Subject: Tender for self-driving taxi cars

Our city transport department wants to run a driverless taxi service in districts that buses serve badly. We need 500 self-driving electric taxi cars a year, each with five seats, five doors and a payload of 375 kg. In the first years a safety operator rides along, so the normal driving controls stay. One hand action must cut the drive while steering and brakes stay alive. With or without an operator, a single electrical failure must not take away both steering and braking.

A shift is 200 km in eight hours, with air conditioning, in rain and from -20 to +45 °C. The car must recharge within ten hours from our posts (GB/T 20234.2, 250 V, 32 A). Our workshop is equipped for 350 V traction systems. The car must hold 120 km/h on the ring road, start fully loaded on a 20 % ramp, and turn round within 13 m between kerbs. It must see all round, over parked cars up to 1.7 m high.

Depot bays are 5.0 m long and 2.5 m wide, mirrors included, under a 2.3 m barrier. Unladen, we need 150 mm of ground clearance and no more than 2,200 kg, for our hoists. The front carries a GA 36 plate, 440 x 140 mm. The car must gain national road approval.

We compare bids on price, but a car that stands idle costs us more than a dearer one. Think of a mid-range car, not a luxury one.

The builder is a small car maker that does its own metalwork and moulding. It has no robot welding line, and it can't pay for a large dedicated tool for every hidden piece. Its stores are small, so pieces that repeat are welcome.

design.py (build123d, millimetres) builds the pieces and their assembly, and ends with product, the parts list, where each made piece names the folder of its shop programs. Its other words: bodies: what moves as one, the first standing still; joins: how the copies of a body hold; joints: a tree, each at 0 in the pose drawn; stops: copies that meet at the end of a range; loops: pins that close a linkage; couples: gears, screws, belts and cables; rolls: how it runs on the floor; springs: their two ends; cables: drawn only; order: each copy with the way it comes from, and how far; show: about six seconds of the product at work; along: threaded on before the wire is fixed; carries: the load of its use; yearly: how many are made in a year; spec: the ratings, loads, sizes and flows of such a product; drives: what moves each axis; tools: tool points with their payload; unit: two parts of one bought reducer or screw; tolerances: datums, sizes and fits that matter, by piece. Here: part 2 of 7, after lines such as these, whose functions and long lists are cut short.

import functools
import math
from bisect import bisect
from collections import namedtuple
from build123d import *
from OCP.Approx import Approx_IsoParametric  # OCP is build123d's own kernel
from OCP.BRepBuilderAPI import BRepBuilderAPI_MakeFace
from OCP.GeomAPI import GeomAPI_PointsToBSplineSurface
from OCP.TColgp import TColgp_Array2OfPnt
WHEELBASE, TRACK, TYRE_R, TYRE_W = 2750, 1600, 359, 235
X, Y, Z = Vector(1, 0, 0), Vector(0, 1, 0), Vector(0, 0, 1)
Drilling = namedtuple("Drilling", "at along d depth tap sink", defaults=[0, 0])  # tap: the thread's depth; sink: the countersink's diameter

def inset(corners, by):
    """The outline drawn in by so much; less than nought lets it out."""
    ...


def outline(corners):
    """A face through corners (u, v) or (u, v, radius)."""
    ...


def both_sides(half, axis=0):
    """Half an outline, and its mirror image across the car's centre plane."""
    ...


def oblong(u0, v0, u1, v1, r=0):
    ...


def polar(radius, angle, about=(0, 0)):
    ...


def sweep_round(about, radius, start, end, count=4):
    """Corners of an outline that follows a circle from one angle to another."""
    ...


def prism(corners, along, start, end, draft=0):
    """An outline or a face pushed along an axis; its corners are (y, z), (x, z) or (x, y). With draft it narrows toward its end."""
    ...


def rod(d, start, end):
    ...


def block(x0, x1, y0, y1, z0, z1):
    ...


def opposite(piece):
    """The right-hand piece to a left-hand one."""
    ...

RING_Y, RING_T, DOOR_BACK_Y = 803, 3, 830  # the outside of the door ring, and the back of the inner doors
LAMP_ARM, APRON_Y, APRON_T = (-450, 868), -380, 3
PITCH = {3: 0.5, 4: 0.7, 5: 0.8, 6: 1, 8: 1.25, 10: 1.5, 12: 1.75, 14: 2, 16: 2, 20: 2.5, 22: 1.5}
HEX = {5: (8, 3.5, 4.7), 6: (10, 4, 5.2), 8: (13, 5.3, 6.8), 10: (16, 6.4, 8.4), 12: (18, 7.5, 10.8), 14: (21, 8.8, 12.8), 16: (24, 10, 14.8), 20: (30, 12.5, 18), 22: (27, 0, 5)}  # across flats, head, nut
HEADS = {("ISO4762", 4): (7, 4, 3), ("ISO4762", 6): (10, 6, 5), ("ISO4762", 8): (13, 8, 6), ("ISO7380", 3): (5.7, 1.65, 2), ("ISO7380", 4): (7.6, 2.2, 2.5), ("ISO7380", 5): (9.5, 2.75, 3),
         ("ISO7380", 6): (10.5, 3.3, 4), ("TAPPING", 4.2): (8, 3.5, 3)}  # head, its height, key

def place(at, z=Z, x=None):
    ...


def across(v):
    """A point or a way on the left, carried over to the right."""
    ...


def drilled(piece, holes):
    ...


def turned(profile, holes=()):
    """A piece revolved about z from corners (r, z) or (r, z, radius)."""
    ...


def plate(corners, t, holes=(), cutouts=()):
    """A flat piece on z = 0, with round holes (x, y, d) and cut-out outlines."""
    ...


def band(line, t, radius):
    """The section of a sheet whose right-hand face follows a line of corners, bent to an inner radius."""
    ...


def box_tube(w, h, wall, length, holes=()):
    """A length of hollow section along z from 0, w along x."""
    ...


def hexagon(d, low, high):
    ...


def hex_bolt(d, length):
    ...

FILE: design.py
def hex_nut(d):
    return drilled(hexagon(d, 0, HEX[d][2]), [Drilling((0, 0, 0), Z, d, HEX[d][2])])


def lock_nut(d):
    """With its nylon insert."""
    flats, _, height = HEX[d]
    return hex_nut(d).fuse(turned([(d / 2, height), (0.47 * flats, height), (0.4 * flats, 4 * height / 3), (d / 2, 4 * height / 3)]))


def socket_screw(d, length, head_d, head_h, key, dome=0):
    with BuildPart() as screw:
        add(turned([(0, -length), (d / 2, -length), (d / 2, 0), (head_d / 2, 0), *([(head_d / 2, 0.4), (key * 0.7, head_h)] if dome else [(head_d / 2, head_h)]), (0, head_h)]))
        with BuildSketch(Plane.XY.offset(head_h)):
            RegularPolygon(key / 2, 6, major_radius=False)
        extrude(amount=-0.55 * head_h, mode=Mode.SUBTRACT)
    return screw.part


def countersunk_screw(d, length):
    """Its head's top lies on z = 0."""
    with BuildPart() as screw:
        add(turned([(0, -length), (d / 2, -length), (d / 2, -0.62 * d), (1.12 * d, 0), (0, 0)]))
        with BuildSketch():
            RegularPolygon(d / 3, 6, major_radius=False)
        extrude(amount=-0.4 * d, mode=Mode.SUBTRACT)
    return screw.part


def make_fastener(name):
    """A standard screw, nut or pin, from its code in the parts list."""
    family, size = PARTS[name].what["bought"].split()
    d, *length = (float(v) for v in size.lstrip("M").split("x"))
    if family == "ISO7040":
        return lock_nut(d)
    if family == "ISO2338":
        return turned(stepped((d, 0, *length)))
    if family == "ROD":
        return turned(stepped((d, -length[0], 0)))
    if family == "ISO10642":
        return countersunk_screw(d, *length)
    if family == "ISO4017":
        return hex_bolt(d, *length)
    return socket_screw(d, *length, *HEADS[family, d], dome=family != "ISO4762")


def ring(inner, outer, low, high):
    return turned(oblong(inner / 2, low, outer / 2, high))


def circle_of(count, d, start=0):
    return [polar(d / 2, start + 360 * k / count) for k in range(count)]


def female(d, holes, pitch=None):
    """The threads of a bought unit, from its drillings."""
    return [{"male": False, "d": d, "pitch": pitch or PITCH[d], "from": list(Vector(h.at)), "to": list(Vector(h.at) + Vector(h.along).normalized() * (h.tap or h.depth))} for h in holes]


def male(d, start, end, way=Z, pitch=None):
    return [{"male": True, "d": d, "pitch": pitch or PITCH[d], "from": list(way * start), "to": list(way * end)}]


# ---------------------------------------------------------------- Wheels and brakes: z points outward from the wheel's mounting face

RIM_SEAT_R, RIM_LIP_R, RIM_OUTER, RIM_INNER, RIM_PARTING = 241.3, 259, 50, -140, 20  # ETRTO 19 x 7.5J, offset 45
HUB_Y, BOLT_CIRCLE, CENTRE_BORE, WHEEL_PAD, WHEEL_NOSE = TRACK / 2 + 45, 114.3, 67, 26, 46  # 5 x 114.3, M14 x 1.5
WHEEL_BOLTS, WHEEL_PITCH, WHEEL_BOLT_LENGTH, WHEEL_COLLAR = circle_of(5, BOLT_CIRCLE, 48), 1.5, 50, (28, 4)
STRAIGHT_SPOKE = [(76, 106), (190, 88), (250, 89), (250, 75), (190, 81), (76, 96)]  # radius, angle
SWEPT_SPOKE = [(36, 99), (195, 77), (250, 60), (250, 46), (215, 60), (183, 66), (36, 68)]
RIM = [(RIM_LIP_R, RIM_OUTER + 11), (RIM_LIP_R, RIM_OUTER + 1), (RIM_SEAT_R, RIM_OUTER), (RIM_SEAT_R, RIM_PARTING + 4), (222, RIM_PARTING - 4), (222, -22), (233, -46), (239, -108), (RIM_SEAT_R, -116),
       (RIM_SEAT_R, RIM_INNER), (RIM_LIP_R, RIM_INNER - 1), (RIM_LIP_R, RIM_INNER - 6), (240, RIM_INNER - 6), (236.5, RIM_INNER - 1), (232.5, -106), (225, -48), (213, -24), (211, RIM_PARTING), (231, RIM_PARTING + 11), (234, RIM_OUTER + 4), (251, RIM_OUTER + 7), (253, RIM_OUTER + 12)]
WHEEL_FACE_R, WHEEL_BORE = 78, [(0, 28), (CENTRE_BORE / 2, 16), (CENTRE_BORE / 2, 1), (CENTRE_BORE / 2 + 1, 0)]
WHEEL_HOLES = [Drilling((x, y, WHEEL_PAD + 1), -Z, 15, WHEEL_PAD + 2) for x, y in WHEEL_BOLTS] + [Drilling((0, 0, 70), -Z, 50, 54)]
VALVE = Location((0, 0, 0), (0, 0, 104)) * place((231.6, 0, RIM_PARTING), (-8, 0, RIM_SEAT_R - 222))  # on the wall of the rim's well
VALVE_HOLE, VALVE_WALL = Drilling((VALVE * Location((0, 0, 14))).position, -VALVE.z_axis.direction, 11.5, 16), 15  # ETRTO 11.3 +0.4


def wheel_casting():
    with BuildPart() as wheel:
        for spoke in (STRAIGHT_SPOKE, SWEPT_SPOKE):
            for k in range(5):
                corners = [polar(r, a + 72 * k) for r, a in spoke]
                loft([Plane.XY.offset(z) * outline(inset(corners, by)) for z, by in ((RIM_PARTING, -0.8), (RIM_PARTING + 45, 0.8))], ruled=True)
        add(turned([(0, 0), (0, 44), (50, 47), (110, 55), (170, 60), (245.5, 61), (246, RIM_OUTER + 4), (237, RIM_OUTER - 2), (236, RIM_PARTING + 8), (219, RIM_PARTING), (219, 0)]), mode=Mode.INTERSECT)  # the dished face
        add(turned(RIM))
        add(turned([(WHEEL_FACE_R, 0), (84, RIM_PARTING), (82, WHEEL_PAD), (42, WHEEL_PAD), (40, WHEEL_NOSE), (0, WHEEL_NOSE), *WHEEL_BORE]))
    return wheel.part


def make_wheel():
    """The rim's tyre side, the mounting face and the centre bore are turned in line."""
    return drilled(wheel_casting(), [*WHEEL_HOLES, VALVE_HOLE])


def make_wheel_bolt():
    """Its collar bears on the wheel."""
    d, t = WHEEL_COLLAR
    with BuildPart() as bolt:
        add(turned([(0, -WHEEL_BOLT_LENGTH), (7, -WHEEL_BOLT_LENGTH), (7, 0), (d / 2, 0), (d / 2, t), (0, t)]))
        add(hexagon(14, t, t + HEX[14][1]))
    return bolt.part


def make_tyre_valve():
    """Its rubber foot is squeezed in the rim's hole."""
    return turned([(0, -3), (8, -3), (8, 0), (5.9, 0), (5.9, VALVE_WALL), (7, VALVE_WALL + 2), (4, 23), (4, 27), (5, 27), (5, 38), (0, 38)])


CENTRE_CAP = [(0, WHEEL_NOSE + 2), (22.4, WHEEL_NOSE, 1.5), (23, 14), (24.4, 14), (25.6, 17.6), (25.6, 18.4), (24.85, 18.4), (24.85, WHEEL_NOSE), (30, WHEEL_NOSE), (29.9, WHEEL_NOSE + 2, 1), (0, WHEEL_NOSE + 4.6)]
CAP_SLOT, CAP_LEG = 20, 25


def cap_slots():
    """What parts the cap's skirt into four barbed legs."""
    top = 14 + CAP_LEG
    return [prism([(-CAP_SLOT / 2 - 1, 10), (CAP_SLOT / 2 + 1, 10), (CAP_SLOT / 2, top), (-CAP_SLOT / 2, top)], along, -40, 40) for along in "xy"]


def make_centre_cap():
    with BuildPart() as cap:
        add(turned(CENTRE_CAP))
        add(cap_slots(), mode=Mode.SUBTRACT)
    return cap.part


def make_tyre():
    """235/50 R19, with four grooves."""
    mid, half = (RIM_OUTER + RIM_INNER) / 2, (RIM_OUTER - RIM_INNER) / 2
    wall = [(RIM_SEAT_R, half - 16), (RIM_SEAT_R, half), (RIM_LIP_R + 1, half + 0.6), (RIM_LIP_R + 3, half + 12), *((298 + r, TYRE_W / 2 - r * r / 210) for r in (-24, -10, 4, 18, 31)), (340, 108), (349, 102), (355, 94), (358, 85), (TYRE_R, 76)]
    tread = [corner for z in (62, 22) for corner in ((TYRE_R, z + 5), (TYRE_R - 7, z + 4), (TYRE_R - 7, z - 4), (TYRE_R, z - 5))]
    liner = [(TYRE_R - 17, 90), (325, TYRE_W / 2 - 11), (290, TYRE_W / 2 - 10), (RIM_LIP_R + 4, half - 10)]
    inboard = lambda corners: [(r, -z, *rest) for r, z, *rest in corners[::-1]]
    return turned([(r, mid + z, *rest) for r, z, *rest in [*wall, *tread, *inboard(tread), *inboard(wall), *inboard(liner), *liner]])


DISC_HAT, DISC_FACE = 7, -35  # the hat's thickness; the outer rubbing face
DISCS = ((320, 28), (300, 12))
DISC_HOLES = [Drilling((x, y, 1), -Z, 15, DISC_HAT + 2) for x, y in WHEEL_BOLTS]
VENTS = [Drilling((*polar(160, a), DISC_FACE - 14), (*polar(-1, a), 0), 12, 68) for a in range(0, 360, 12)]


def disc_profile(k):
    d, t = DISCS[k]
    back = DISC_FACE - t
    return [(CENTRE_BORE / 2 + 0.1, 0), (84, 0), (84, DISC_FACE), (d / 2, DISC_FACE), (d / 2, back), *([(96, back), (96, DISC_FACE - 7), (76, DISC_FACE - 7)] if k == 0 else [(76, back)]), (76, -DISC_HAT), (CENTRE_BORE / 2 + 0.1, -DISC_HAT)]


def make_front_disc():
    return turned(disc_profile(0), DISC_HOLES + VENTS)


def make_rear_disc():
    return turned(disc_profile(1), DISC_HOLES)


KNUCKLE_FACE, KNUCKLE_T, HUB_PILOT = -67, 25, 84
KNUCKLE_BACK = KNUCKLE_FACE - KNUCKLE_T
HUB_BOLTS = circle_of(4, 116, 45)
HUB_THREADS = [Drilling((x, y, KNUCKLE_FACE), Z, 12, 16) for x, y in HUB_BOLTS]
FLANGE_THREADS = [Drilling((x, y, -DISC_HAT), -Z, 14, 17) for x, y in WHEEL_BOLTS]
CALIPER_BOLTS = [[(x, s * 48) for s in (-1, 1)] for x in (-112, 112)]  # ahead of the front axle, behind the rear one


def make_hub_carrier():
    """The fixed ring of a double-row wheel bearing unit."""
    return turned([(31, KNUCKLE_FACE - 20), (HUB_PILOT / 2 - 0.03, KNUCKLE_FACE - 20), (HUB_PILOT / 2 - 0.03, KNUCKLE_FACE), (68, KNUCKLE_FACE), (68, KNUCKLE_FACE + 16), (43, KNUCKLE_FACE + 16), (43, -25), (31, -25)], HUB_THREADS)


def make_hub_flange():
    """Its turning ring, splined for the half shaft."""
    return turned([(14, KNUCKLE_FACE - 24), (36, KNUCKLE_FACE - 24), (36, KNUCKLE_FACE - 20.1), (30.95, KNUCKLE_FACE - 20.1), (30.95, -24.9), (40, -24.9), (42, -24), (70, -24), (70, -DISC_HAT), (CENTRE_BORE / 2 - 0.05, -DISC_HAT),
                   (CENTRE_BORE / 2 - 0.05, 10), (27, 10), (27, -14), (14, -14)], FLANGE_THREADS)


def caliper(k):
    """A floating caliper with its pads."""
    d, t = DISCS[k]
    way = 2 * k - 1
    sector = lambda r0, r1, half, mid: [*sweep_round((0, 0), r1, mid - half, mid + half, 2), (*polar(r0, mid + half), 6), (*polar(r0, mid - half), 6)]
    with BuildPart() as body_:
        add(prism(sector(125, d / 2 + 28, 25, 180 - 180 * k), "z", KNUCKLE_BACK - 14, DISC_FACE + 30))
        add(prism(oblong(way * 130, -64, way * 96, 64, 15), "z", KNUCKLE_BACK - 14, KNUCKLE_BACK))
        add(rod(62, (way * 140, 0, KNUCKLE_BACK - 3), (way * 140, 0, KNUCKLE_BACK - 40)))
        add(rod(d + 8, (0, 0, DISC_FACE + 0.3), (0, 0, DISC_FACE - t - 0.3)), mode=Mode.SUBTRACT)
        add(block(way * 132, 0, -90, 90, KNUCKLE_BACK - 3, DISC_FACE - t), mode=Mode.SUBTRACT)
        for x, y in CALIPER_BOLTS[k]:
            add(rod(24, (x, y, KNUCKLE_BACK - 4), (x, y, KNUCKLE_BACK)))
    return drilled(body_.part, [Drilling((x, y, KNUCKLE_BACK - z), -Z, size, deep) for x, y in CALIPER_BOLTS[k] for z, size, deep in ((0, 13, 14), (14, 28, 40))])


def make_front_caliper():
    return caliper(0)


def make_rear_caliper():
    return caliper(1)


WHEELS = [place((x, s * HUB_Y, TYRE_R), s * Y, X) for x in (0, WHEELBASE) for s in (-1, 1)]  # front left, front right, rear left, rear right

# ---------------------------------------------------------------- Suspension, with the points of the left side

ARM_Z, ARM_T, BALL_D, STUD_REACH, LUG_T = 222, 10, 30, 30, 22
LOWER_BALL = (Vector(-5, -720, ARM_Z), Vector(WHEELBASE - 5, -720, ARM_Z))
ARM_PIVOT_Y, ARM_PIVOTS = (-415, -330), ((-130, 120), (WHEELBASE - 120, WHEELBASE + 170))
STRUT_FOOT, STRUT_TOP = Vector(8, -625, 490), Vector(22, -545, 940)
STRUT_WAY, STRUT_LENGTH, STRUT_STROKE = (STRUT_TOP - STRUT_FOOT).normalized(), (STRUT_TOP - STRUT_FOOT).length, 83
MOUNT_HEIGHT, TOWER_PLATE_T = 24, 10
TOWER_Z, STRUT_UP = STRUT_TOP.Z + MOUNT_HEIGHT + TOWER_PLATE_T, Vector(math.hypot(STRUT_WAY.X, STRUT_WAY.Y), 0, STRUT_WAY.Z)  # plumb, in the strut's own frame
RACK_X, RACK_Z, RACK_STROKE, RACK_RATIO = 185, 305, 83, 500 / 83  # 38 degrees at the inner wheel, 32 at the outer
TIE_ROD = (Vector(RACK_X, -385, RACK_Z), Vector(146, -694, 308))  # inner, outer
REAR_LINKS = {"camber": (Vector(WHEELBASE - 95, -435, 496), Vector(WHEELBASE - 55, -700, 520)),
              "toe": (Vector(WHEELBASE - 215, -330, 288), Vector(WHEELBASE - 128, -700, 297)),
              "trailing": (Vector(2312, -625, 495), Vector(WHEELBASE + 12, -632, 470))}
DAMPER = (Vector(WHEELBASE + 110, -615, ARM_Z + ARM_T / 2 + STUD_REACH), Vector(WHEELBASE + 110, -607, 680))
DAMPER_LENGTH, DAMPER_STROKE = (DAMPER[1] - DAMPER[0]).length, 62
REAR_SPRING, RAIL_UNDER = Vector(WHEELBASE + 25, -520, ARM_Z + ARM_T / 2), (520, 560)
# The balls that each knuckle carries, the way from each to its lug, and its thread
KNUCKLE_BALLS = ([(LOWER_BALL[0], Z, 16), (TIE_ROD[1], Z, 12)],
                 [(LOWER_BALL[1], Z, 16), (REAR_LINKS["camber"][1], -Z, 12), (REAR_LINKS["toe"][1], Z, 12), (REAR_LINKS["trailing"][1], -Z, 12)])
STRUT_STUD, STRUT_LUG_T = 20, 34
KNUCKLE_OUTLINES = ([(-128, -66, 18), (-60, -70, 25), (-40, -114, 10), (34, -114, 10), (60, -64, 40), (174, -30, 10), (174, 10, 10), (70, 54, 40), (50, 140, 14), (-36, 140, 14), (-60, 70, 25), (-128, 66, 18)],
                    [(-84, 30, 40), (-156, -2, 10), (-156, -40, 10), (-66, -80, 20), (-40, -114, 10), (34, -114, 10), (60, -70, 25), (128, -66, 18), (128, 66, 18), (64, 72, 20), (42, 92, 10), (-10, 92, 10), (-22, 138, 10), (-84, 138, 10)])


def knuckle_lugs(k):
    """In the wheel's frame, for each stud: where it bears on the knuckle, its way into the lug, the lug's thickness and width, its thread."""
    local = lambda v: Vector(v.X, v.Z, -v.Y)
    centre = Vector(k * WHEELBASE, -HUB_Y, TYRE_R)
    return [(local(at + way * STUD_REACH - centre), local(way), LUG_T, 44, d) for at, way, d in KNUCKLE_BALLS[k]] + [(local(STRUT_FOOT - centre), -Y, STRUT_LUG_T, 66, STRUT_STUD)] * (k == 0)


def lug_seats(k):
    """The milled flats on both sides of each lug: the middle of each, the way that it faces, its width, and how far it runs toward the wheel."""
    return [(at + way * t * (s > 0), way * s, w, {12: 14, 16: 18, 20: 38}[d]) for at, way, t, w, d in knuckle_lugs(k) for s in (-1, 1)]


def knuckle_casting(k, stock=0):
    """The left knuckle as cast, with stock on its outer face."""
    with BuildPart() as casting:
        extrude(Plane.XY.offset(KNUCKLE_FACE + stock) * outline(inset(KNUCKLE_OUTLINES[k], -stock * math.tan(math.radians(2)))), KNUCKLE_T + stock, dir=-Z, taper=2)
        for at, way, t, w, _ in knuckle_lugs(k):
            mid, thick = at + way * (t / 2), t + 3 + 0.053 * (KNUCKLE_BACK - at.Z + w / 2)
            extrude(Plane.XY.offset(KNUCKLE_BACK) * outline(oblong(mid.X - w / 2 - 2, mid.Y - thick / 2, mid.X + w / 2 + 2, mid.Y + thick / 2, 8)), KNUCKLE_BACK - mid.Z + w / 2, dir=-Z, taper=1.5)
    return casting.part


def knuckle_holes(k):
    holes = [Drilling((x, y, KNUCKLE_FACE), -Z, 13, KNUCKLE_T + 1) for x, y in HUB_BOLTS]
    holes += [Drilling((x, y, KNUCKLE_FACE), -Z, 12, KNUCKLE_T + 2, KNUCKLE_T + 1) for x, y in CALIPER_BOLTS[k]]
    return holes + [Drilling(at, way, d + 0.5, t + 1) for at, way, t, _, d in knuckle_lugs(k)]


@functools.cache
def knuckle(k):
    with BuildPart() as part:
        add(knuckle_casting(k))
        for at, out, w, run in lug_seats(k):
            add(block(at.X - w / 2 - 3, at.X + w / 2 + 3, at.Y, at.Y + out.Y * 8, at.Z + run, at.Z - w), mode=Mode.SUBTRACT)
    return drilled(part.part, [Drilling((0, 0, KNUCKLE_FACE), -Z, HUB_PILOT, KNUCKLE_T + 2), *knuckle_holes(k)])


def make_left_front_knuckle():
    return knuckle(0)


def make_right_front_knuckle():
    return opposite(knuckle(0))


def make_left_rear_knuckle():
    return knuckle(1)


def make_right_rear_knuckle():
    return opposite(knuckle(1))


def stud_end(grip, d):
    return STUD_REACH + grip + 1.4 * d


def ball_stud(grip, d=12):
    """The ball is at the origin; the shoulder, and then the thread, lie along z."""
    with BuildPart() as stud:
        Sphere(BALL_D / 2)
        add(turned([(0, 0), (d / 2 + 1, 0), (d / 2 + 1, STUD_REACH - 6), (d, STUD_REACH - 3), (d, STUD_REACH), (d / 2, STUD_REACH), (d / 2, stud_end(grip, d)), (0, stud_end(grip, d))]))
    return stud.part


def make_lower_ball_stud():
    return ball_stud(LUG_T, 16)


def make_knuckle_stud():
    return ball_stud(LUG_T)


def make_cleat_stud():
    return ball_stud(ARM_T)


def socket(at, way, body_=None):
    """A ball joint's housing, open toward its stud, on the link that carries it."""
    with BuildPart() as housing:
        add(place(at, way) * turned([(0, -19), (17, -19), (22, -12), (22, 7), (19, 9), (0, 9)]))
        if body_:
            add(body_)
        add(place(at, way) * turned([(0, 0), (14, 6), (21, 16), (21, 26), (0, 26)]), mode=Mode.SUBTRACT)
        add(Solid.make_sphere(BALL_D / 2 + 0.05).moved(Location(at)), mode=Mode.SUBTRACT)
    return housing.part


def ball_link(ends, ways, d=20, bow=0):
    """A link with a ball joint at each end, drawn about its first ball; near that ball it is bent down by bow."""
    span = ends[1] - ends[0]
    shank = rod(d, Vector(), span)
    if bow:
        knee = span / 4 - Z * bow
        shank = Solid.sweep(Face(Wire.make_circle(d / 2, Plane(Vector(), z_dir=knee))), FilletPolyline(Vector(), knee, span, radius=10 * d).wire())
    return socket(span, ways[1], socket(Vector(), ways[0], shank))


def turned_across(ends):
    """Where a left link lies when it serves on the right."""
    span = ends[1] - ends[0]
    return Location(across(ends[0]), (0, 0, -2 * math.degrees(math.atan2(span.Y, span.X))))


LINK_STUDS = {"camber": (Z, -Z), "toe": (-Z, Z), "trailing": (Z, -Z)}
CAMBER_BOW = 8  # it passes under its cleat and the rail, and over the trailing link


def make_camber_link():
    return ball_link(REAR_LINKS["camber"], LINK_STUDS["camber"], bow=CAMBER_BOW)


def make_toe_link():
    return ball_link(REAR_LINKS["toe"], LINK_STUDS["toe"])


def make_trailing_link():
    return ball_link(REAR_LINKS["trailing"], LINK_STUDS["trailing"], 24)


def make_left_tie_rod():
    return ball_link(TIE_ROD, (Y, Z), 16)


def make_right_tie_rod():
    return opposite(make_left_tie_rod())


JOINT_BOLTS, BLADE_T = (50, 85, 120), 22
JOINT_THREADS = [Drilling((x, 0, -ARM_T / 2), -Z, 14, BLADE_T) for x in JOINT_BOLTS]


def make_lower_joint():
    """The housing of the lower ball joint, with the blade that is bolted under the arm; x points inboard."""
    top, end = -ARM_T / 2, JOINT_BOLTS[-1] + 17
    blade = prism([(0, -18), (20, top - BLADE_T), (end, top - BLADE_T), (end, top), (30, top), (30, 2), (18, 8), (0, 8)], "y", -17, 17)
    return drilled(socket(Vector(), Z, blade), JOINT_THREADS)


EYE_D, EYE_BORE, EYE_LENGTH, BUSH_LENGTH, CLEVIS_T = 44, 34, 44, 52, 5


def arm(k):
    """A lower arm in plan, about its ball, with y inboard; its prongs end at the eyes of its pivots."""
    ball, reach = LOWER_BALL[k], ARM_PIVOT_Y[k] - LOWER_BALL[k].Y
    edge = reach - EYE_D / 2
    a, b = (x - ball.X for x in ARM_PIVOTS[k])
    prong = lambda x: [(x + 19, edge - 22, 15), (x + 19, edge), (x - 19, edge), (x - 19, edge - 22, 15)]
    bolts = [(0, y, 15) for y in JOINT_BOLTS]
    fork = [*prong(b)[1:3], (b - 30, edge - 40, 25), (a + 30, edge - 40, 25), *prong(a)[1:3]]
    if k == 0:  # waisted for the tyre at full lock
        return plate([(-26, 32, 8), (26, 32, 8), (46, 120, 100), prong(b)[0], *fork, prong(a)[3], (-46, 120, 100)], ARM_T, [*bolts, (0, 185, 56)])
    damper = DAMPER[0] - ball
    corners = [(-32, 32, 8), (32, 32, 8), (damper.X + 28, damper.Y - 22, 30), (b + 19, edge - 90, 100), *fork]
    return plate(corners, ARM_T, [*bolts, (damper.X, damper.Y, 13), (REAR_SPRING.X - ball.X, REAR_SPRING.Y - ball.Y, 50)])


def make_front_arm():
    return arm(0)


def make_rear_arm():
    return arm(1)


RIB_STARTS = [LOWER_BALL[1] + (s * 23, 36, -ARM_T / 2) for s in (-1, 1)]
RIB_WAYS = [(Vector(x, ARM_PIVOT_Y[1], at.Z) - at).normalized() for x, at in zip(ARM_PIVOTS[1], RIB_STARTS)]
RIB_SADDLES = [(ARM_PIVOT_Y[1] - at.Y - abs(way.X) * ARM_T / 2 - EYE_D / 2) / way.Y + EYE_D / 2 for at, way in zip(RIB_STARTS, RIB_WAYS)]  # how far along its way each meets an eye


def make_arm_rib():
    """Two stand under each rear arm, which carries the spring, and each ends in a saddle on a pivot's eye; y points down."""
    eye = min(RIB_SADDLES)
    return plate([(0, 0), (eye - 14, 0), (eye - 14, 18), (190, 45, 150), (110, 45, 150), (0, 24, 8)], ARM_T, [(eye, -ARM_T / 2, EYE_D + 0.1)])


EYE = oblong(EYE_BORE / 2, -EYE_LENGTH / 2, EYE_D / 2, EYE_LENGTH / 2)


def make_bush_eye():
    return turned(EYE)


def make_bush_shell():
    return ring(22.1, EYE_BORE + 0.09, -EYE_LENGTH / 2, EYE_LENGTH / 2)


def make_bush_sleeve():
    end, neck = BUSH_LENGTH / 2, EYE_LENGTH / 2 + 0.1
    return turned([(6.1, -end), (15, -end), (15, -neck), (11, -neck), (11, neck), (15, neck), (15, end), (6.1, end)])


CLEVIS = (BUSH_LENGTH / 2 + CLEVIS_T, 66, 40, 7.5)  # half its width, height, breadth, inner radius
CLEVIS_HOLES = [Drilling((-CLEVIS[0], 0, 45), X, 12.5, 2 * CLEVIS[0] + 1)]


def make_pivot_clevis():
    """A fork of flat bar: its back lies on z = 0, and the bolt runs along x."""
    half, height, breadth, radius = CLEVIS
    return drilled(prism(band([(-half, height), (-half, 0), (half, 0), (half, height)], CLEVIS_T, radius), "y", -breadth / 2, breadth / 2), CLEVIS_HOLES)


PIVOTS = [Vector(x, ARM_PIVOT_Y[k], ARM_Z) for k in (0, 1) for x in ARM_PIVOTS[k]]
PAN_Z, SPRING_FRONT = 180, (14, 150, 4.5, 245, 367)  # the strut's spring pan; wire, outside, coils, fitted, free: 35 N/mm under 4200 N
SEAT_T = 8
SPRING_REAR = (20, 136, 7, RAIL_UNDER[1] - REAR_SPRING.Z - 2 * SEAT_T, 372)  # 149 N/mm under 8300 N; 34 N/mm at the wheel


def damper_tube(length, stroke, foot):
    """A damper's tube, 50 across, along z from foot; its piston rests in the middle of its stroke."""
    top = length - stroke - 45
    return turned([(0, foot), (25, foot), (25, top), (11.05, top), (11.05, top - 30), (18.05, top - 30), (18.05, top - 50 - 2 * stroke), (0, top - 50 - 2 * stroke)])


def damper_rod(length, stroke):
    piston = length - 2 * stroke - 75
    return turned([(0, piston - 20), (18, piston - 20), (18, piston), (11, piston), (11, length - 40), (7, length - 36), (7, length - 10), (0, length - 10)])


DROP_TOP = Vector(-56, 0, 112)  # a drop link's upper ball, in the strut's own frame
DROP_THREAD = Drilling(DROP_TOP + STRUT_UP * STUD_REACH, STRUT_UP, 12, 30)


def make_strut_tube():
    """The boss under its spring pan takes the drop link's stud."""
    with BuildPart() as tube:
        add(damper_tube(STRUT_LENGTH, STRUT_STROKE, 8))
        add(turned([(24.5, PAN_Z - 20), (78, PAN_Z - 4), (78, PAN_Z), (60, PAN_Z), (60, PAN_Z + 8), (24.5, PAN_Z + 8)]))
        add(rod(60, (0, 0, 0), STRUT_UP * 20))
        add(rod(STRUT_STUD, (0, 0, 0), -STRUT_UP * (STRUT_LUG_T + 28)))
        add(rod(30, DROP_THREAD.at, DROP_THREAD.at + STRUT_UP * 34))
    return drilled(tube.part, [DROP_THREAD])


def make_strut_rod():
    seat = PAN_Z + SPRING_FRONT[3]
    with BuildPart() as rod_:
        add(damper_rod(STRUT_LENGTH, STRUT_STROKE))
        add(turned([(6, seat - 8), (60, seat - 8), (60, seat), (78, seat), (78, seat + 4), (6, seat + 4)]))
        with Locations((0, 0, STRUT_LENGTH)):
            Sphere(BALL_D / 2)
    return rod_.part


MOUNT_THREADS = [Drilling((x, y, MOUNT_HEIGHT), -Z, 8, 12) for x, y in circle_of(3, 96)]


def make_strut_mount():
    return drilled(socket(Vector(), -Z, turned([(0, 4), (24, 4), (40, 12), (58, 12), (58, MOUNT_HEIGHT), (0, MOUNT_HEIGHT)])), MOUNT_THREADS)


def make_damper_tube():
    return socket(Vector(), -Z, damper_tube(DAMPER_LENGTH, DAMPER_STROKE, 40).fuse(rod(24, (0, 0, 10), (0, 0, 41))))


def make_damper_rod():
    return socket(Z * DAMPER_LENGTH, Z, damper_rod(DAMPER_LENGTH, DAMPER_STROKE))


def coil(wire, outer, coils, fitted, free):
    return ring(outer - 2 * wire, outer, 0, fitted)


def make_front_spring():
    return coil(*SPRING_FRONT)


def make_rear_spring():
    return coil(*SPRING_REAR)


SPRING_SEAT = [(25, 0), (68, 0), (68, SEAT_T), (47, SEAT_T), (45, 18), (25, 18)]


def make_spring_seat():
    return turned(SPRING_SEAT)


CLEAT = (60, ARM_T, 100, 45)  # leg, thickness, width, and the stud's distance from the back
CLEAT_HOLES = [Drilling((CLEAT[3], 0, 0), Y, 12.5, ARM_T + 1)]


def make_link_cleat():
    """A length of angle; the stud's shoulder bears on its face y = 0."""
    leg, t, w, _ = CLEAT
    return drilled(prism([(0, 0), (leg, 0), (leg, t), (t, t), (t, leg), (0, leg)], "z", -w / 2, w / 2), CLEAT_HOLES)


# ball, the way to its cleat, and the way that the cleat stands off what it is welded to
CLEAT_BALLS = [(REAR_LINKS["camber"][0], Z, Y), (REAR_LINKS["toe"][0], -Z, -Y), (REAR_LINKS["trailing"][0], Z, X), (DAMPER[1], Z, -Y)]
CLEATS = [place(flip(at + way * STUD_REACH - out * CLEAT[3]), flip(out).cross(way), flip(out)) for flip in (Vector, across) for at, way, out in CLEAT_BALLS]

# ---------------------------------------------------------------- Subframes

MEMBER, MEMBER_WALL = 60, 3
MEMBER_Y = [y + 45 + MEMBER / 2 for y in ARM_PIVOT_Y]
MEMBER_X = ((-470, 400), (WHEELBASE - 340, WHEELBASE + 320))
CROSS_X = ((-380, RACK_X), (WHEELBASE - 120, WHEELBASE + 170))
MEMBER_TOP, POST_D, POST_INSET = ARM_Z + MEMBER / 2, 48, 35


def member_holes(k):
    return [Drilling((-MEMBER / 2, 0, z), X, 15, MEMBER) for z in (POST_INSET, MEMBER_X[k][1] - MEMBER_X[k][0] - POST_INSET)]


def make_front_side_member():
    return box_tube(MEMBER, MEMBER, MEMBER_WALL, MEMBER_X[0][1] - MEMBER_X[0][0], member_holes(0))


def make_rear_side_member():
    return box_tube(MEMBER, MEMBER, MEMBER_WALL, MEMBER_X[1][1] - MEMBER_X[1][0], member_holes(1))


SLEEVE_WALL, SLEEVE_LENGTH = 5, MEMBER - 2 * MEMBER_WALL - 0.1


def make_crush_sleeve():
    """Welded in a member where a bolt passes."""
    return ring(15, 15 + 2 * SLEEVE_WALL, 0, SLEEVE_LENGTH)


RACK_BOLT_Y = 150
RACK_HOLES = [Drilling((-MEMBER / 2, 0, -MEMBER_Y[0] - MEMBER / 2 + s * RACK_BOLT_Y), X, 13, MEMBER) for s in (-1, 1)]


def make_front_cross_member():
    return box_tube(MEMBER, MEMBER, MEMBER_WALL, -2 * MEMBER_Y[0] - MEMBER, RACK_HOLES)


def make_rear_cross_member():
    return box_tube(MEMBER, MEMBER, MEMBER_WALL, -2 * MEMBER_Y[1] - MEMBER)


POST_HOLES = [Drilling((0, 0, 0), Z, 14, 45, 36)]
PAD_LENGTH, PAD_W, PAD_T, PAD_ASIDE = 160, 80, 15, 8  # under the narrower rear members a pad stands aside for the bolts of bench and rack
POSTS = [[(x, MEMBER_Y[k], MEMBER_TOP) for x in (MEMBER_X[k][0] + POST_INSET, MEMBER_X[k][1] - POST_INSET)] for k in (0, 1)]


def post(k):
    return drilled(rod(POST_D, (0, 0, 0), (0, 0, RAIL_UNDER[k] - PAD_T - MEMBER_TOP)), POST_HOLES)


def make_front_post():
    return post(0)


def make_rear_post():
    return post(1)


PAD_THREADS = [Drilling((16 - PAD_LENGTH / 2, s * 22, 0), Z, 8, PAD_T + 4, PAD_T + 1) for s in (-1, 1)]


def make_post_pad():
    """Between a post and the hollow section that it stands on; it leads the post's load into both side walls. Its threads take a clamp of the anti-roll bar."""
    return drilled(plate(oblong(-PAD_LENGTH / 2, -PAD_W / 2, PAD_LENGTH / 2, PAD_W / 2, 8), PAD_T), PAD_THREADS)


# ---------------------------------------------------------------- Steering

PINION, WHEEL_HUB = Vector(RACK_X - 4, -225, RACK_Z + 30), Vector(1150, -380, 965)
COLUMN_WAY, COLUMN_LENGTH = (WHEEL_HUB - PINION).normalized(), (WHEEL_HUB - PINION).length
COLUMN = place(PINION, COLUMN_WAY, Z.cross(COLUMN_WAY))
RACK_HALF = -TIE_ROD[0].Y - RACK_STROKE - 45
RACK_THREADS = [Drilling((0, s * RACK_BOLT_Y, MEMBER_TOP - RACK_Z), Z, 12, 26) for s in (-1, 1)]


def make_rack_housing():
    """An electric steering gear about the middle of its rack, with its belt case and twin-wound motor."""
    pinion = PINION - Vector(RACK_X, 0, RACK_Z)
    with BuildPart() as housing:
        add(rod(54, (0, -RACK_HALF, 0), (0, RACK_HALF, 0)))
        add(prism([(-40, -36, 30), (126, -20, 40), (126, 76, 40), (-40, 40, 30)], "y", 190, 230))
        add(rod(84, (80, 40, 28), (80, 190, 28)))
        add(rod(56, pinion - COLUMN_WAY * 30, pinion + COLUMN_WAY * 70))
        for foot in RACK_THREADS:
            add(rod(36, foot.at, Vector(foot.at) + Z * 40))
    return drilled(housing.part, [Drilling((0, -RACK_HALF, 0), Y, 28.1, 2 * RACK_HALF), Drilling(pinion + COLUMN_WAY * 70, -COLUMN_WAY, 24.1, 85), *RACK_THREADS])


def make_rack_bar():
    """z runs along the rack; the collars are its stops."""
    end, collar = -TIE_ROD[0].Y, RACK_HALF + RACK_STROKE
    with BuildPart() as bar:
        add(turned(both_sides([(0, -end), (7, -end), (7, -collar - 14), (19, -collar - 10), (19, -collar), (14, -collar)], 1)))
        with Locations((0, 0, -end), (0, 0, end)):
            Sphere(BALL_D / 2)
    return bar.part


def make_pinion():
    return turned([(0, -14.9), (12, -14.9), (12, 70.1), (17, 70.1), (17, 110), (10, 110), (10, 80), (0, 80)])


COLUMN_TUBE = (COLUMN_LENGTH - 420, COLUMN_LENGTH - 90)


def make_column_shaft():
    low, high = COLUMN_TUBE
    return turned([(0, 80), (10, 80), (10, low - 8), (16, low - 8), (16, low - 0.1), (11, low - 0.1), (11, high + 0.1), (16, high + 0.1), (16, high + 10), (10, high + 10), (10, COLUMN_LENGTH - 30), (0, COLUMN_LENGTH - 30)])


def make_steering_wheel():
    with BuildPart() as wheel:
        Torus(170, 16)
        add(turned([(10, -70), (36, -70), (66, -30, 15), (66, 6, 15), (0, 14), (0, -30), (10, -30)]))
        for angle in (0, 180, 270):
            add(prism(oblong(50, -22, 168, 22), "z", -12, 4).rotate(Axis.Z, angle))
    return wheel.part


# ---------------------------------------------------------------- Drive unit, with x from the differential to the motor and z across the car

DRIVE_TILT = 8  # the motor passes under the right rail
DRIVE = place((0, 0, TYRE_R), Y, (-math.cos(math.radians(DRIVE_TILT)), 0, math.sin(math.radians(DRIVE_TILT))))
FIRST, SECOND = (2.5, 21, 62), (3, 21, 64)
LAY_X = SECOND[0] * (SECOND[1] + SECOND[2]) / 2
MOTOR_X = LAY_X + FIRST[0] * (FIRST[1] + FIRST[2]) / 2
FIRST_FACE, SECOND_FACE, BACKLASH = (16, 50), (-30, 6), 0.2
CASE_R, CASE_ROOM, CASE_DEPTH, CASE_WALL, CASE_FLANGE = 114, 54, 82, 8, 14
SHAFT_BEARING, DIFF_BEARING, SEAL_D, SEAL_T = (30, 62, 16), (40, 68, 19), 52, 7  # 6206 and NJ206; 32008; DIN 3760
N7, END_PLAY = -0.02, 0.3  # on a bearing's seat; the left seats of layshaft and rotor shaft are so much deeper
CASE_SEATS = [(0, DIFF_BEARING), (LAY_X, SHAFT_BEARING), (MOTOR_X, SHAFT_BEARING)]
CASE_BOLTS = [*(polar(CASE_R + 10, a) for a in (90, 150, 210, 270)), (MOTOR_X / 2, -CASE_R - 10), *(polar(CASE_R + 10, a, (MOTOR_X, 0)) for a in (270, 330, 30, 90)), (MOTOR_X / 2, CASE_R + 10)]

CASE_DOWELS = [(MOTOR_X / 4, CASE_R + 10), (3 * MOTOR_X / 4, -CASE_R - 10)]
MOTOR_BOLTS, MOTOR_LENGTH, STATOR = circle_of(6, 200, 30), 230, (180, 121, 160)  # outside, bore, stack
MOTOR_END, COVER_T = CASE_DEPTH + MOTOR_LENGTH, 24
DRIVE_MOUNTS = [(-82, 0, -CASE_DEPTH), (-82, 0, CASE_DEPTH), (MOTOR_X + 70, 0, -CASE_DEPTH), (MOTOR_X + 62, 0, MOTOR_END + COVER_T)]
MOTOR_DOWELS, OIL_PORTS = circle_of(2, 200), [(-18, -86), (64, -50), (LAY_X, 84)]  # drain, level and breather, in the left half


def mount_thread(x, z):
    return Drilling((x, 0, z), -Z, 12, 23.5, 20.8)


def case_slot(r, start, end):
    """The gear case's outline, r at z = 0, from one level to another; it narrows by 2 degrees away from the start."""
    with BuildPart() as slot:
        with BuildSketch(Plane.XY.offset(start)), Locations((MOTOR_X / 2, 0)):
            SlotCenterToCenter(MOTOR_X, 2 * (r - start * math.tan(math.radians(2))))
        extrude(amount=end - start, taper=2)
    return slot.part


def case_casting(stock=0):
    """One half of the gear case, open toward -z; both halves come from this pattern."""
    with BuildPart() as casting:
        add(case_slot(CASE_R, -stock, CASE_DEPTH + stock))
        add(case_slot(CASE_R + 21, -stock, CASE_FLANGE))
        add(case_slot(CASE_R - CASE_WALL, -stock, CASE_ROOM), mode=Mode.SUBTRACT)
    return casting.part


def case_holes(right):
    mounts = [mount_thread(x, CASE_DEPTH) for x, _, z in DRIVE_MOUNTS[:3] if (z > 0) == right]
    if right:
        return [*mounts, *(Drilling((x, y, 0), Z, 8, CASE_FLANGE + 4, CASE_FLANGE + 1) for x, y in CASE_BOLTS), *(Drilling((MOTOR_X + x, y, CASE_DEPTH), -Z, 8, 22, 19) for x, y in MOTOR_BOLTS)]
    wall = CASE_DEPTH - CASE_ROOM
    return [*mounts, *(Drilling((x, y, 0), Z, 9, CASE_FLANGE + 1) for x, y in CASE_BOLTS), *(Drilling((x, -y, CASE_DEPTH), -Z, 22, wall + 2, wall + 1) for x, y in OIL_PORTS)]


def case_bores(right):
    """Bearing seats, reliefs that clear the inner rings, and the passages of the shafts that go on through seals."""
    seats = [Drilling((x, 0, CASE_ROOM - 1), Z, d + N7, width + 1 + END_PLAY * (x > 0 and not right)) for x, (_, d, width) in CASE_SEATS]
    seats += [Drilling((x, 0, CASE_ROOM), Z, SEAL_D - 4, SHAFT_BEARING[2] + 1 + END_PLAY * (not right)) for x in (LAY_X, MOTOR_X)[:2 - right]]
    return seats + [Drilling((x, 0, CASE_ROOM), Z, SEAL_D, CASE_DEPTH - CASE_ROOM) for x in (0, MOTOR_X)[:1 + right]]


def case_dowels(right):
    return [Drilling((x, y if right else -y, 0), Z, 8, CASE_FLANGE + 1) for x, y in CASE_DOWELS] + [Drilling((MOTOR_X + x, y, CASE_DEPTH), -Z, 8, 12) for x, y in MOTOR_DOWELS] * right


def make_left_gear_case():
    return drilled(case_casting(), case_bores(False) + case_holes(False) + case_dowels(False))


def make_right_gear_case():
    return drilled(case_casting(), case_bores(True) + case_holes(True) + case_dowels(True))


def make_oil_plug():
    """DIN 908, with its sealing ring."""
    return socket_screw(22, 14, 27, 5.5, 10)


def make_breather():
    return turned([(3, -12), (11, -12), (11, 0), (13.5, 0), (13.5, 6), (7, 8), (7, 14), (12, 14), (12, 22, 3), (0, 22), (0, 12), (3, 12)])


def toothed(module, teeth, low, high):
    """Involute teeth at 20 degrees, with one tooth on the x axis."""
    pitch_r = module * teeth / 2
    base, root, tip = pitch_r * math.cos(math.radians(20)), pitch_r - 1.25 * module, pitch_r + module
    involute = lambda r: math.degrees(math.tan(a := math.acos(min(base / r, 1))) - a)
    half = lambda r: math.degrees((math.pi * module - BACKLASH) / 4 / pitch_r) + involute(pitch_r) - involute(r)
    start = max(base, root)
    radii = [start + (tip - start) * f for f in (0, 0.15, 0.4, 0.7, 1)]
    edges = []
    for k in range(teeth):
        at = 360 * k / teeth
        edges += [Edge.make_spline([Vector(*polar(r, at + s * half(r))) for r in radii]) for s in (-1, 1)]
        edges += [Edge.make_line(polar(root, at + s * half(start)), polar(start, at + s * half(start))) for s in (-1, 1) if start > root]
        edges.append(Edge.make_three_point_arc(polar(tip, at - half(tip)), polar(tip, at), polar(tip, at + half(tip))))
        edges.append(Edge.make_three_point_arc(polar(root, at + half(start)), polar(root, at + 180 / teeth), polar(root, at + 360 / teeth - half(start))))
    return Solid.extrude(Plane.XY.offset(low) * Face(Wire(edges)), Z * (high - low))


def geared(profile, module, teeth, face, holes=()):
    """A turned blank with teeth hobbed over its face."""
    with BuildPart() as gear:
        add(turned(profile, holes))
        add(rod(module * (teeth + 4), (0, 0, face[0]), (0, 0, face[1])).cut(toothed(module, teeth, face[0] - 1, face[1] + 1)), mode=Mode.SUBTRACT)
    return gear.part


def stepped(*steps):
    """The profile of a shaft from (diameter, from, to), its ends chamfered."""
    corners = [(d / 2, z) for d, low, high in steps for z in (low, high)]
    (r0, z0), (r1, z1) = corners[0], corners[-1]
    return [(0, z0), (r0 - 1, z0), (r0, z0 + 1), *corners[1:-1], (r1, z1 - 1), (r1 - 1, z1), (0, z1)]


tip_d = lambda module, teeth: module * (teeth + 2)
JOURNAL, SEAT_END = SHAFT_BEARING[0] + 0.015, CASE_ROOM + SHAFT_BEARING[2]
ROTOR_SEAT, TAIL_JOURNAL, WHEEL_SEAT = 28.05, 25.015, 50.09  # all press fits
ROTOR_Z = CASE_DEPTH + 36
ROTOR_SHAFT = stepped((JOURNAL, -SEAT_END, -CASE_ROOM), (38, -CASE_ROOM, FIRST_FACE[0]), (tip_d(*FIRST[:2]), *FIRST_FACE), (38, FIRST_FACE[1], CASE_ROOM), (JOURNAL, CASE_ROOM, ROTOR_Z), (ROTOR_SEAT, ROTOR_Z, ROTOR_Z + STATOR[2]), (TAIL_JOURNAL, ROTOR_Z + STATOR[2], MOTOR_END + 15))
LAYSHAFT = stepped((JOURNAL, -SEAT_END, -CASE_ROOM), (38, -CASE_ROOM, SECOND_FACE[0]), (tip_d(*SECOND[:2]), *SECOND_FACE), (55, SECOND_FACE[1], FIRST_FACE[0]), (WHEEL_SEAT, *FIRST_FACE), (36, FIRST_FACE[1], CASE_ROOM), (JOURNAL, CASE_ROOM, SEAT_END))
LAY_WHEEL = oblong(25, FIRST_FACE[0], tip_d(FIRST[0], FIRST[2]) / 2, FIRST_FACE[1])
FINAL_WHEEL = oblong(60, SECOND_FACE[0], tip_d(SECOND[0], SECOND[2]) / 2, SECOND_FACE[1])
FINAL_BOLTS = circle_of(16, 146)
FINAL_HOLES = [Drilling((x, y, SECOND_FACE[0]), Z, 10, 26, 20) for x, y in FINAL_BOLTS]


def make_rotor_shaft():
    return geared(ROTOR_SHAFT, *FIRST[:2], FIRST_FACE)


def make_layshaft():
    return geared(LAYSHAFT, *SECOND[:2], SECOND_FACE)


def make_lay_wheel():
    """Shrunk on the layshaft: it holds 1800 N m, and carries 1000."""
    return geared(LAY_WHEEL, FIRST[0], FIRST[2], FIRST_FACE)


def make_final_wheel():
    return geared(FINAL_WHEEL, SECOND[0], SECOND[2], SECOND_FACE, FINAL_HOLES)


def make_differential():
    """A spur differential with its flange; the half shafts plug into its side gears."""
    face, r = SECOND_FACE[0], DIFF_BEARING[0] / 2 + 0.005
    return turned([(14, -CASE_DEPTH - 2), (r, -CASE_DEPTH - 2), (r, -CASE_ROOM), (24, -CASE_ROOM), (24, -50), (58, -50), (58, face - 10), (84, face - 10), (84, face), (59.98, face), (59.98, 12), (40, 14), (40, 44), (24, 50), (24, CASE_ROOM),
                   (r, CASE_ROOM), (r, CASE_DEPTH + 2), (14, CASE_DEPTH + 2)], [Drilling((x, y, face), -Z, 11, 10) for x, y in FINAL_BOLTS])


def bearing_rings(bore, outside, width):
    split = bore + 0.35 * (outside - bore)
    return ring(bore, split, 0, width), ring(split + 0.06, outside, 0, width)


def make_shaft_bearing_inner():
    return bearing_rings(*SHAFT_BEARING)[0]


def make_shaft_bearing_outer():
    return bearing_rings(*SHAFT_BEARING)[1]


def make_diff_bearing_inner():
    return bearing_rings(*DIFF_BEARING)[0]


def make_diff_bearing_outer():
    return bearing_rings(*DIFF_BEARING)[1]


def make_tail_bearing_inner():
    return ring(25, 33.6, 0, 15)


def make_tail_bearing_outer():
    return ring(33.66, 52, 0, 15)


def make_diff_seal():
    return ring(DIFF_BEARING[0] + 0.02, SEAL_D, 0, SEAL_T)


def make_rotor_seal():
    return ring(JOURNAL + 0.01, SEAL_D, 0, SEAL_T)


MOTOR_HOUSING = oblong(STATOR[0] / 2, 0, 110, MOTOR_LENGTH)
PHASE_ANGLE = 60
PHASE_PORT = Drilling((*polar(110, PHASE_ANGLE), 18), (*polar(-1, PHASE_ANGLE), 0), 25, 22)
STACK_Z = ROTOR_Z - CASE_DEPTH
on_housing = lambda angle, z: place((*polar(110, angle), STACK_Z + z), (*polar(1, angle), 0))
WATER_PORTS, STATOR_PIN = [on_housing(60, 35), on_housing(0, STATOR[2] - 35)], on_housing(180, 9)  # in, out
HOUSING_HOLES = [*(Drilling((x, y, MOTOR_LENGTH), -Z, 10, MOTOR_LENGTH / 2 + 2) for x, y in MOTOR_BOLTS), *(Drilling((x, y, 0), Z, 10, MOTOR_LENGTH / 2 + 2) for x, y in MOTOR_BOLTS), PHASE_PORT,
                 *(Drilling((x, y, 0), Z, 8, 12) for x, y in MOTOR_DOWELS), *(Drilling(at.position, -at.z_axis.direction, 22, 22, 21) for at in WATER_PORTS), Drilling(STATOR_PIN.position, X, 10, 21)]
TAIL_SEAT, TAIL_FLOOR = 52 / 2, 16  # H7: the tail bearing floats in it, gripped by its O-rings, and stands off its floor
MOTOR_COVER = [(0, COVER_T), (110, COVER_T), (110, 0), (STATOR[0] / 2 - 0.03, 0), (STATOR[0] / 2 - 0.03, -4), (TAIL_SEAT, -4), (TAIL_SEAT, TAIL_FLOOR), (21, TAIL_FLOOR), (21, 19), (0, 19)]
RESOLVER_THREADS = [Drilling((x, y, 22), -Z, 4, 10) for x, y in circle_of(3, 70, 60)]
RESOLVER_PORT = polar(36, 120)
COVER_HOLES = [Drilling((*RESOLVER_PORT, COVER_T), -Z, 8, COVER_T + 5), *(Drilling((x, y, COVER_T), -Z, 9, COVER_T + 1) for x, y in MOTOR_BOLTS), mount_thread(DRIVE_MOUNTS[3][0] - MOTOR_X, COVER_T),
               *(Drilling((*hole.at[:2], COVER_T), -Z, 4.5, COVER_T + 5) for hole in RESOLVER_THREADS)]


def make_motor_housing():
    return turned(MOTOR_HOUSING, HOUSING_HOLES)


def make_motor_cover():
    return turned(MOTOR_COVER, COVER_HOLES)


def make_stator():
    """In its cooling jacket, whose channel lies between two O-rings. A pin through the housing takes its torque when the housing is hot."""
    outside, bore, stack = (STATOR[0] + 0.09) / 2, STATOR[1] / 2, STATOR[2]
    channel = [(outside, 22), (outside - 4, 22), (outside - 4, stack - 22), (outside, stack - 22)]
    return turned([(bore, 0), (bore + 4, 0), (bore + 8, -26), (outside - 12, -26), (outside - 8, 0), (outside, 0), *channel, (outside, stack), (outside - 8, stack), (outside - 12, stack + 24), (bore + 8, stack + 24), (bore + 4, stack), (bore, stack)],
                  [Drilling(STATOR_PIN.position - Z * STACK_Z, X, 10, 26)])


def make_hose_barb():
    """Its thread is sealed with compound."""
    with BuildPart() as barb:
        add(hexagon(22, 0, 8))
        add(turned([(0, -14), (11, -14), (11, 8), (7.5, 8), (7.5, 22), (8.5, 22), (7.5, 30), (8.5, 30), (7, 38), (0, 38)]))
    return drilled(barb.part, [Drilling((0, 0, 38), -Z, 12, 52)])


def make_phase_seal():
    return ring(20.05, PHASE_PORT.d + 1, -14, -2)


def make_resolver_seal():
    return ring(5.05, 8.5, -10, 0)


def make_rotor():
    return ring(28, STATOR[1] - 1.4, 0, STATOR[2])


def make_resolver_rotor():
    return ring(TAIL_JOURNAL + 0.04, 52, 0, 12)


def make_resolver_stator():
    return turned([(26.5, 0), (42, 0), (42, 22), (28, 22), (28, 12), (26.5, 12)], RESOLVER_THREADS)


# The drive unit hangs in four bushes like those of the arms.
MOUNT_WAYS, MOUNT_LUG_T = [Y * math.copysign(1, z) for *_, z in DRIVE_MOUNTS], 8
MOUNTS = [(DRIVE * Location(at)).position + way * (BUSH_LENGTH / 2) for at, way in zip(DRIVE_MOUNTS, MOUNT_WAYS)]


def mount_lug(eye, feet):
    """A plate that stands on the subframe and cradles a bush's eye, drawn in x and z."""
    return plate([*feet, (eye.X + 32, eye.Z), (eye.X - 32, eye.Z)], MOUNT_LUG_T, [(eye.X, eye.Z, EYE_D + 0.1)])


def make_rear_mount_lug():
    eye, face = MOUNTS[0], CROSS_X[0][1] - MEMBER / 2
    return mount_lug(eye, [(eye.X - 32, eye.Z - 50, 30), (face - 36, ARM_Z - 22), (face, ARM_Z - 22), (face, MEMBER_TOP + 10, 10)])


def make_front_mount_lug():
    return mount_lug(MOUNTS[2], [(MOUNTS[2].X - 90, MOUNTS[2].Z - 90), (CROSS_X[0][0] - 24, MEMBER_TOP), (CROSS_X[0][0] + 24, MEMBER_TOP), (MOUNTS[2].X + 32, MOUNTS[2].Z - 40, 30)])


def make_motor_mount_lug():
    return mount_lug(MOUNTS[3], [(MOUNTS[3].X + s * 44, MEMBER_TOP) for s in (-1, 1)])


INNER_JOINT_Y, OUTER_JOINT_Y, PLUNGE = 150, 690, 22
SHAFT_R, INNER_BALL_R, OUTER_BALL_R = 13.5, 20, 26


def make_inner_joint():
    """The plunging joint's pot, with its stub; z points outboard from the middle of the car."""
    return turned([(0, 10), (14, 10), (14, CASE_DEPTH + 2), (20, CASE_DEPTH + 2), (20, 96), (40, 106, 6), (40, INNER_JOINT_Y + PLUNGE + 26), (29, INNER_JOINT_Y + PLUNGE + 26), (29, INNER_JOINT_Y + PLUNGE + 12), (32.05, INNER_JOINT_Y + PLUNGE + 12),
                   (32.05, INNER_JOINT_Y - PLUNGE - 22), (0, INNER_JOINT_Y - PLUNGE - 22)])


def make_joint_cage():
    with BuildPart() as cage:
        add(turned([(0, -22), (32, -22), (32, 12), (24, 12), (18, 6), (0, 6)]))
        Sphere(INNER_BALL_R + 0.05, mode=Mode.SUBTRACT)
    return cage.part


def make_half_shaft():
    span = OUTER_JOINT_Y - INNER_JOINT_Y
    boot = lambda start, way: [(r, start + way * z) for r, z in ((SHAFT_R + 2, 0), (28, 4), (21, 13), (26, 22), (18, 31), (22, 40), (SHAFT_R + 2, 52))][::way]
    with BuildPart() as shaft:
        add(turned([(0, 0), (SHAFT_R, 0), (SHAFT_R, 60), *boot(66, 1), (SHAFT_R, 120), (SHAFT_R, span - 120), *boot(span - 66, -1), (SHAFT_R, span - 60), (SHAFT_R, span), (0, span)]))
        Sphere(INNER_BALL_R)
        with Locations((0, 0, span)):
            Sphere(OUTER_BALL_R)
    return shaft.part


def make_outer_joint():
    """The fixed joint's bell with its splined stub, in the wheel's frame."""
    centre, shoulder = OUTER_JOINT_Y - HUB_Y, KNUCKLE_FACE - 24
    with BuildPart() as bell:
        add(turned([(0, centre), (15, centre - 2), (30, centre - 8), (40, centre - 8), (40, centre + 22, 20), (24, centre + 40), (24, shoulder), (14, shoulder), (14, -14.5), (8, -14.5), (8, 4), (0, 4)]))
        with Locations((0, 0, centre)):
            Sphere(OUTER_BALL_R + 0.05, mode=Mode.SUBTRACT)
    return bell.part


def make_hub_nut():
    return hex_nut(16).fuse(ring(16, 40, 0, 3))


# ---------------------------------------------------------------- Underbody and frame

SEAM = 0.12  # between a cut edge and the skin that it is welded to
BULKHEAD_X, HEEL_X, FLOOR_Z, BOOT_Z, SHELF_Z, DASH_Z, SHEET = 470, 2262, 350, 660, 860, 940, 1.5
INNER_Y, HEEL_T, STEP_X = RING_Y - RING_T, 5, 720
SILL, RAILS, RAIL_Y, RAIL_ENDS = (100, 150), ((80, 120), (80, 100)), (APRON_Y + 40, -520), ((-690, BULKHEAD_X - SHEET), (HEEL_X + HEEL_T, 3390))
SEAT_X, SEAT_Y, SEAT_RAILS = (1270, 1600), 375, 170
SEAT_BOLTS = [(x, s * (SEAT_Y + r * SEAT_RAILS)) for s in (-1, 1) for x in SEAT_X for r in (-1, 1)]
WELL_X, WELL_Z, WELL_Y = (2158, 2415), 568, 480  # the well of the rear bench, between the rails
BENCH_X = POSTS[1][0][0] + MEMBER  # the member that anchors the bench and its belts
BELT_BOLTS = [(BENCH_X, y, BOOT_Z) for y in (-380, -130, 130, 380)]
BENCH_BOLTS = [(2330, y, WELL_Z) for y in (-380, 380)] + BELT_BOLTS
RACK_AT, RACK_SIZE = (3130, 0), (340, 700, 170)  # the computer rack
RACK_BOLTS = [(RACK_AT[0] + x, y) for x in (-140, 140) for y in (-320, 320)]
PACK_BOLTS, PACK_BOLT_Y = [680 + 240 * k for k in range(7)], 675
RAIL_WALL, POST_WALL, TUBE_WALL = 4, 3, 3
HARNESS_Y, POST_X, DISPLAY_AT = 90, (610, 1735), (922, 80)
BRACE_Y, CROSS_BEAM_Z = -300, 825  # the plane of the pedals and of the column's bracket
BRAKE_PORT, BULKHEAD_PORT, HEEL_PORT, BOOT_PORT, APRON_PORT = (330, 342), (HARNESS_Y, 785), (HARNESS_Y, 400), (2880, HARNESS_Y), (260, 785)
REFRIGERANT_PORTS = [(250, z) for z in (670, 700)]


def make_sill():
    return box_tube(SILL[1], SILL[0], RAIL_WALL, HEEL_X - BULKHEAD_X)


def make_floor():
    return plate(oblong(BULKHEAD_X, -INNER_Y, HEEL_X, INNER_Y), SHEET, [(x, y, 11) for x, y in SEAT_BOLTS])


NUT_BAR = (50, 15, 1520)
NUT_BAR_HOLES = [Drilling((-NUT_BAR[1] / 2, 0, x - PACK_BOLTS[0] + 40), X, 10, NUT_BAR[1] + 4, NUT_BAR[1] + 1) for x in PACK_BOLTS]


def make_nut_bar():
    w, t, length = NUT_BAR
    return drilled(block(-t / 2, t / 2, -w / 2, w / 2, 0, length), NUT_BAR_HOLES)


SEAT_HOLES = [Drilling((-MEMBER / 2, 0, INNER_Y - MEMBER + y), X, 11, MEMBER) for x, y in SEAT_BOLTS if x == SEAT_X[0]]


def make_seat_member():
    return box_tube(MEMBER, MEMBER, MEMBER_WALL, 2 * (INNER_Y - MEMBER), SEAT_HOLES)


DASH_MEMBER_H = 40


def make_dash_member():
    """Along the bulkhead's foot; it spreads the knees' thrust over the floor."""
    return box_tube(DASH_MEMBER_H, MEMBER, MEMBER_WALL, 2 * INNER_Y)


def make_hinge_post():
    return box_tube(100, MEMBER, POST_WALL, SHELF_Z - FLOOR_Z - 2 * SHEET)


def make_centre_post():
    return box_tube(100, MEMBER, POST_WALL, RING_TOP - 15 - FLOOR_Z - SHEET)


def make_cross_car_beam():
    return ring(50 - 2 * TUBE_WALL, 50, 0, 2 * (INNER_Y - MEMBER))


PEDAL_AT = Vector(BULKHEAD_X, BRACE_Y, 745)
DOUBLER_T = 4
BOOSTER_AT = PEDAL_AT - X * (SHEET + DOUBLER_T)
COLUMN_PORT = PINION + COLUMN_WAY * ((BULKHEAD_X - SHEET - PINION.X) / COLUMN_WAY.X)
BODY_BOX, BODY_BOX_AT, BOOT_BOX_AT = (90, 150, 36, 6, 12), Vector(BULKHEAD_X, -640, 700), (2870, 330)  # the controllers of doors, lamps and latches
AIR_AT, AIR_UNIT = Vector(BULKHEAD_X, 155, 600), (280, 300, 240, 8, 16)
BOX_BOLTS = lambda a, b: [(u * a / 2, v * b / 2) for u in (-1, 1) for v in (-1, 1)]


def bulkhead():
    """Half the bulkhead, folded up to the plenum's shelf and the dashboard's."""
    line = [(1000, DASH_Z), (STEP_X, DASH_Z), (STEP_X, SHELF_Z), (BULKHEAD_X - SHEET, SHELF_Z), (BULKHEAD_X - SHEET, FLOOR_Z)]
    with BuildPart() as half:
        add(prism(band(line, SHEET, 3), "y", -INNER_Y, 0))
        add(block(DOOR_MOUTHS[0][0][0], 1001, -INNER_Y, -745, SHELF_Z - 5, DASH_Z + 1), mode=Mode.SUBTRACT)
    return drilled(half.part, [Drilling(BODY_BOX_AT + (0, y, z), -X, d, SHEET) for z, y, d in [(0, 0, 20), *((*at, 7) for at in feet((0, 0), BODY_BOX))]])


def make_left_bulkhead():
    through = lambda y, z, d: Drilling((BULKHEAD_X - 5, y, z), X, d, 10)
    holes = [through(COLUMN_PORT.Y, COLUMN_PORT.Z, 52), through(PEDAL_AT.Y, PEDAL_AT.Z, 30), *(through(PEDAL_AT.Y + y, PEDAL_AT.Z + z, 9) for y, z in BOX_BOLTS(70, 70))]
    return drilled(bulkhead(), holes)


def make_pedal_doubler():
    """Under the booster, drawn in y and z; it spans from the rail and the apron to the column's bracket."""
    holes = [(PEDAL_AT.Y + y, PEDAL_AT.Z + z, d) for y, z, d in [(0, 0, 30), *((*at, 9) for at in feet((0, 0), BOOSTER))]]
    return plate(oblong(APRON_Y, CARRIER_Z, 2 * BRACE_Y - APRON_Y, SHELF_Z - 10, 6), DOUBLER_T, holes)


def make_right_bulkhead():
    holes = [Drilling((BULKHEAD_X - 5, y, z), X, d, 10) for y, z, d in [(*BULKHEAD_PORT, 50), *((*at, 20) for at in REFRIGERANT_PORTS), *((AIR_AT.Y + y, AIR_AT.Z + z, 9) for z, y in feet((0, 0), AIR_UNIT))]]
    return drilled(opposite(bulkhead()), [*holes, Drilling((*DISPLAY_AT, DASH_Z), -Z, 20, SHEET)])


def rail(k):
    return box_tube(RAILS[k][1], RAILS[k][0], RAIL_WALL, RAIL_ENDS[k][1] - RAIL_ENDS[k][0])


def make_front_rail():
    return rail(0)


def make_rear_rail():
    return rail(1)


TORQUE_BOX, DAMPER_POST = (150, 100, 340), (100, MEMBER, 130)


def make_front_knee():
    """It leads a rail's load down to the floor."""
    return box_tube(MEMBER, MEMBER, MEMBER_WALL, RAIL_UNDER[0] - PAD_T - FLOOR_Z)


def make_rear_knee():
    return box_tube(RAILS[1][1], RAILS[1][0], RAIL_WALL, RAIL_UNDER[1] - FLOOR_Z)


def make_torque_box():
    """Ahead of the heel board, between a sill and a rear knee; it backs the trailing link's cleat."""
    height, width, length = TORQUE_BOX
    return box_tube(height, width, RAIL_WALL, length)


def make_damper_post():
    """It backs the wall where a damper's cleat is welded."""
    length, width, height = DAMPER_POST
    return box_tube(length, width, POST_WALL, height)
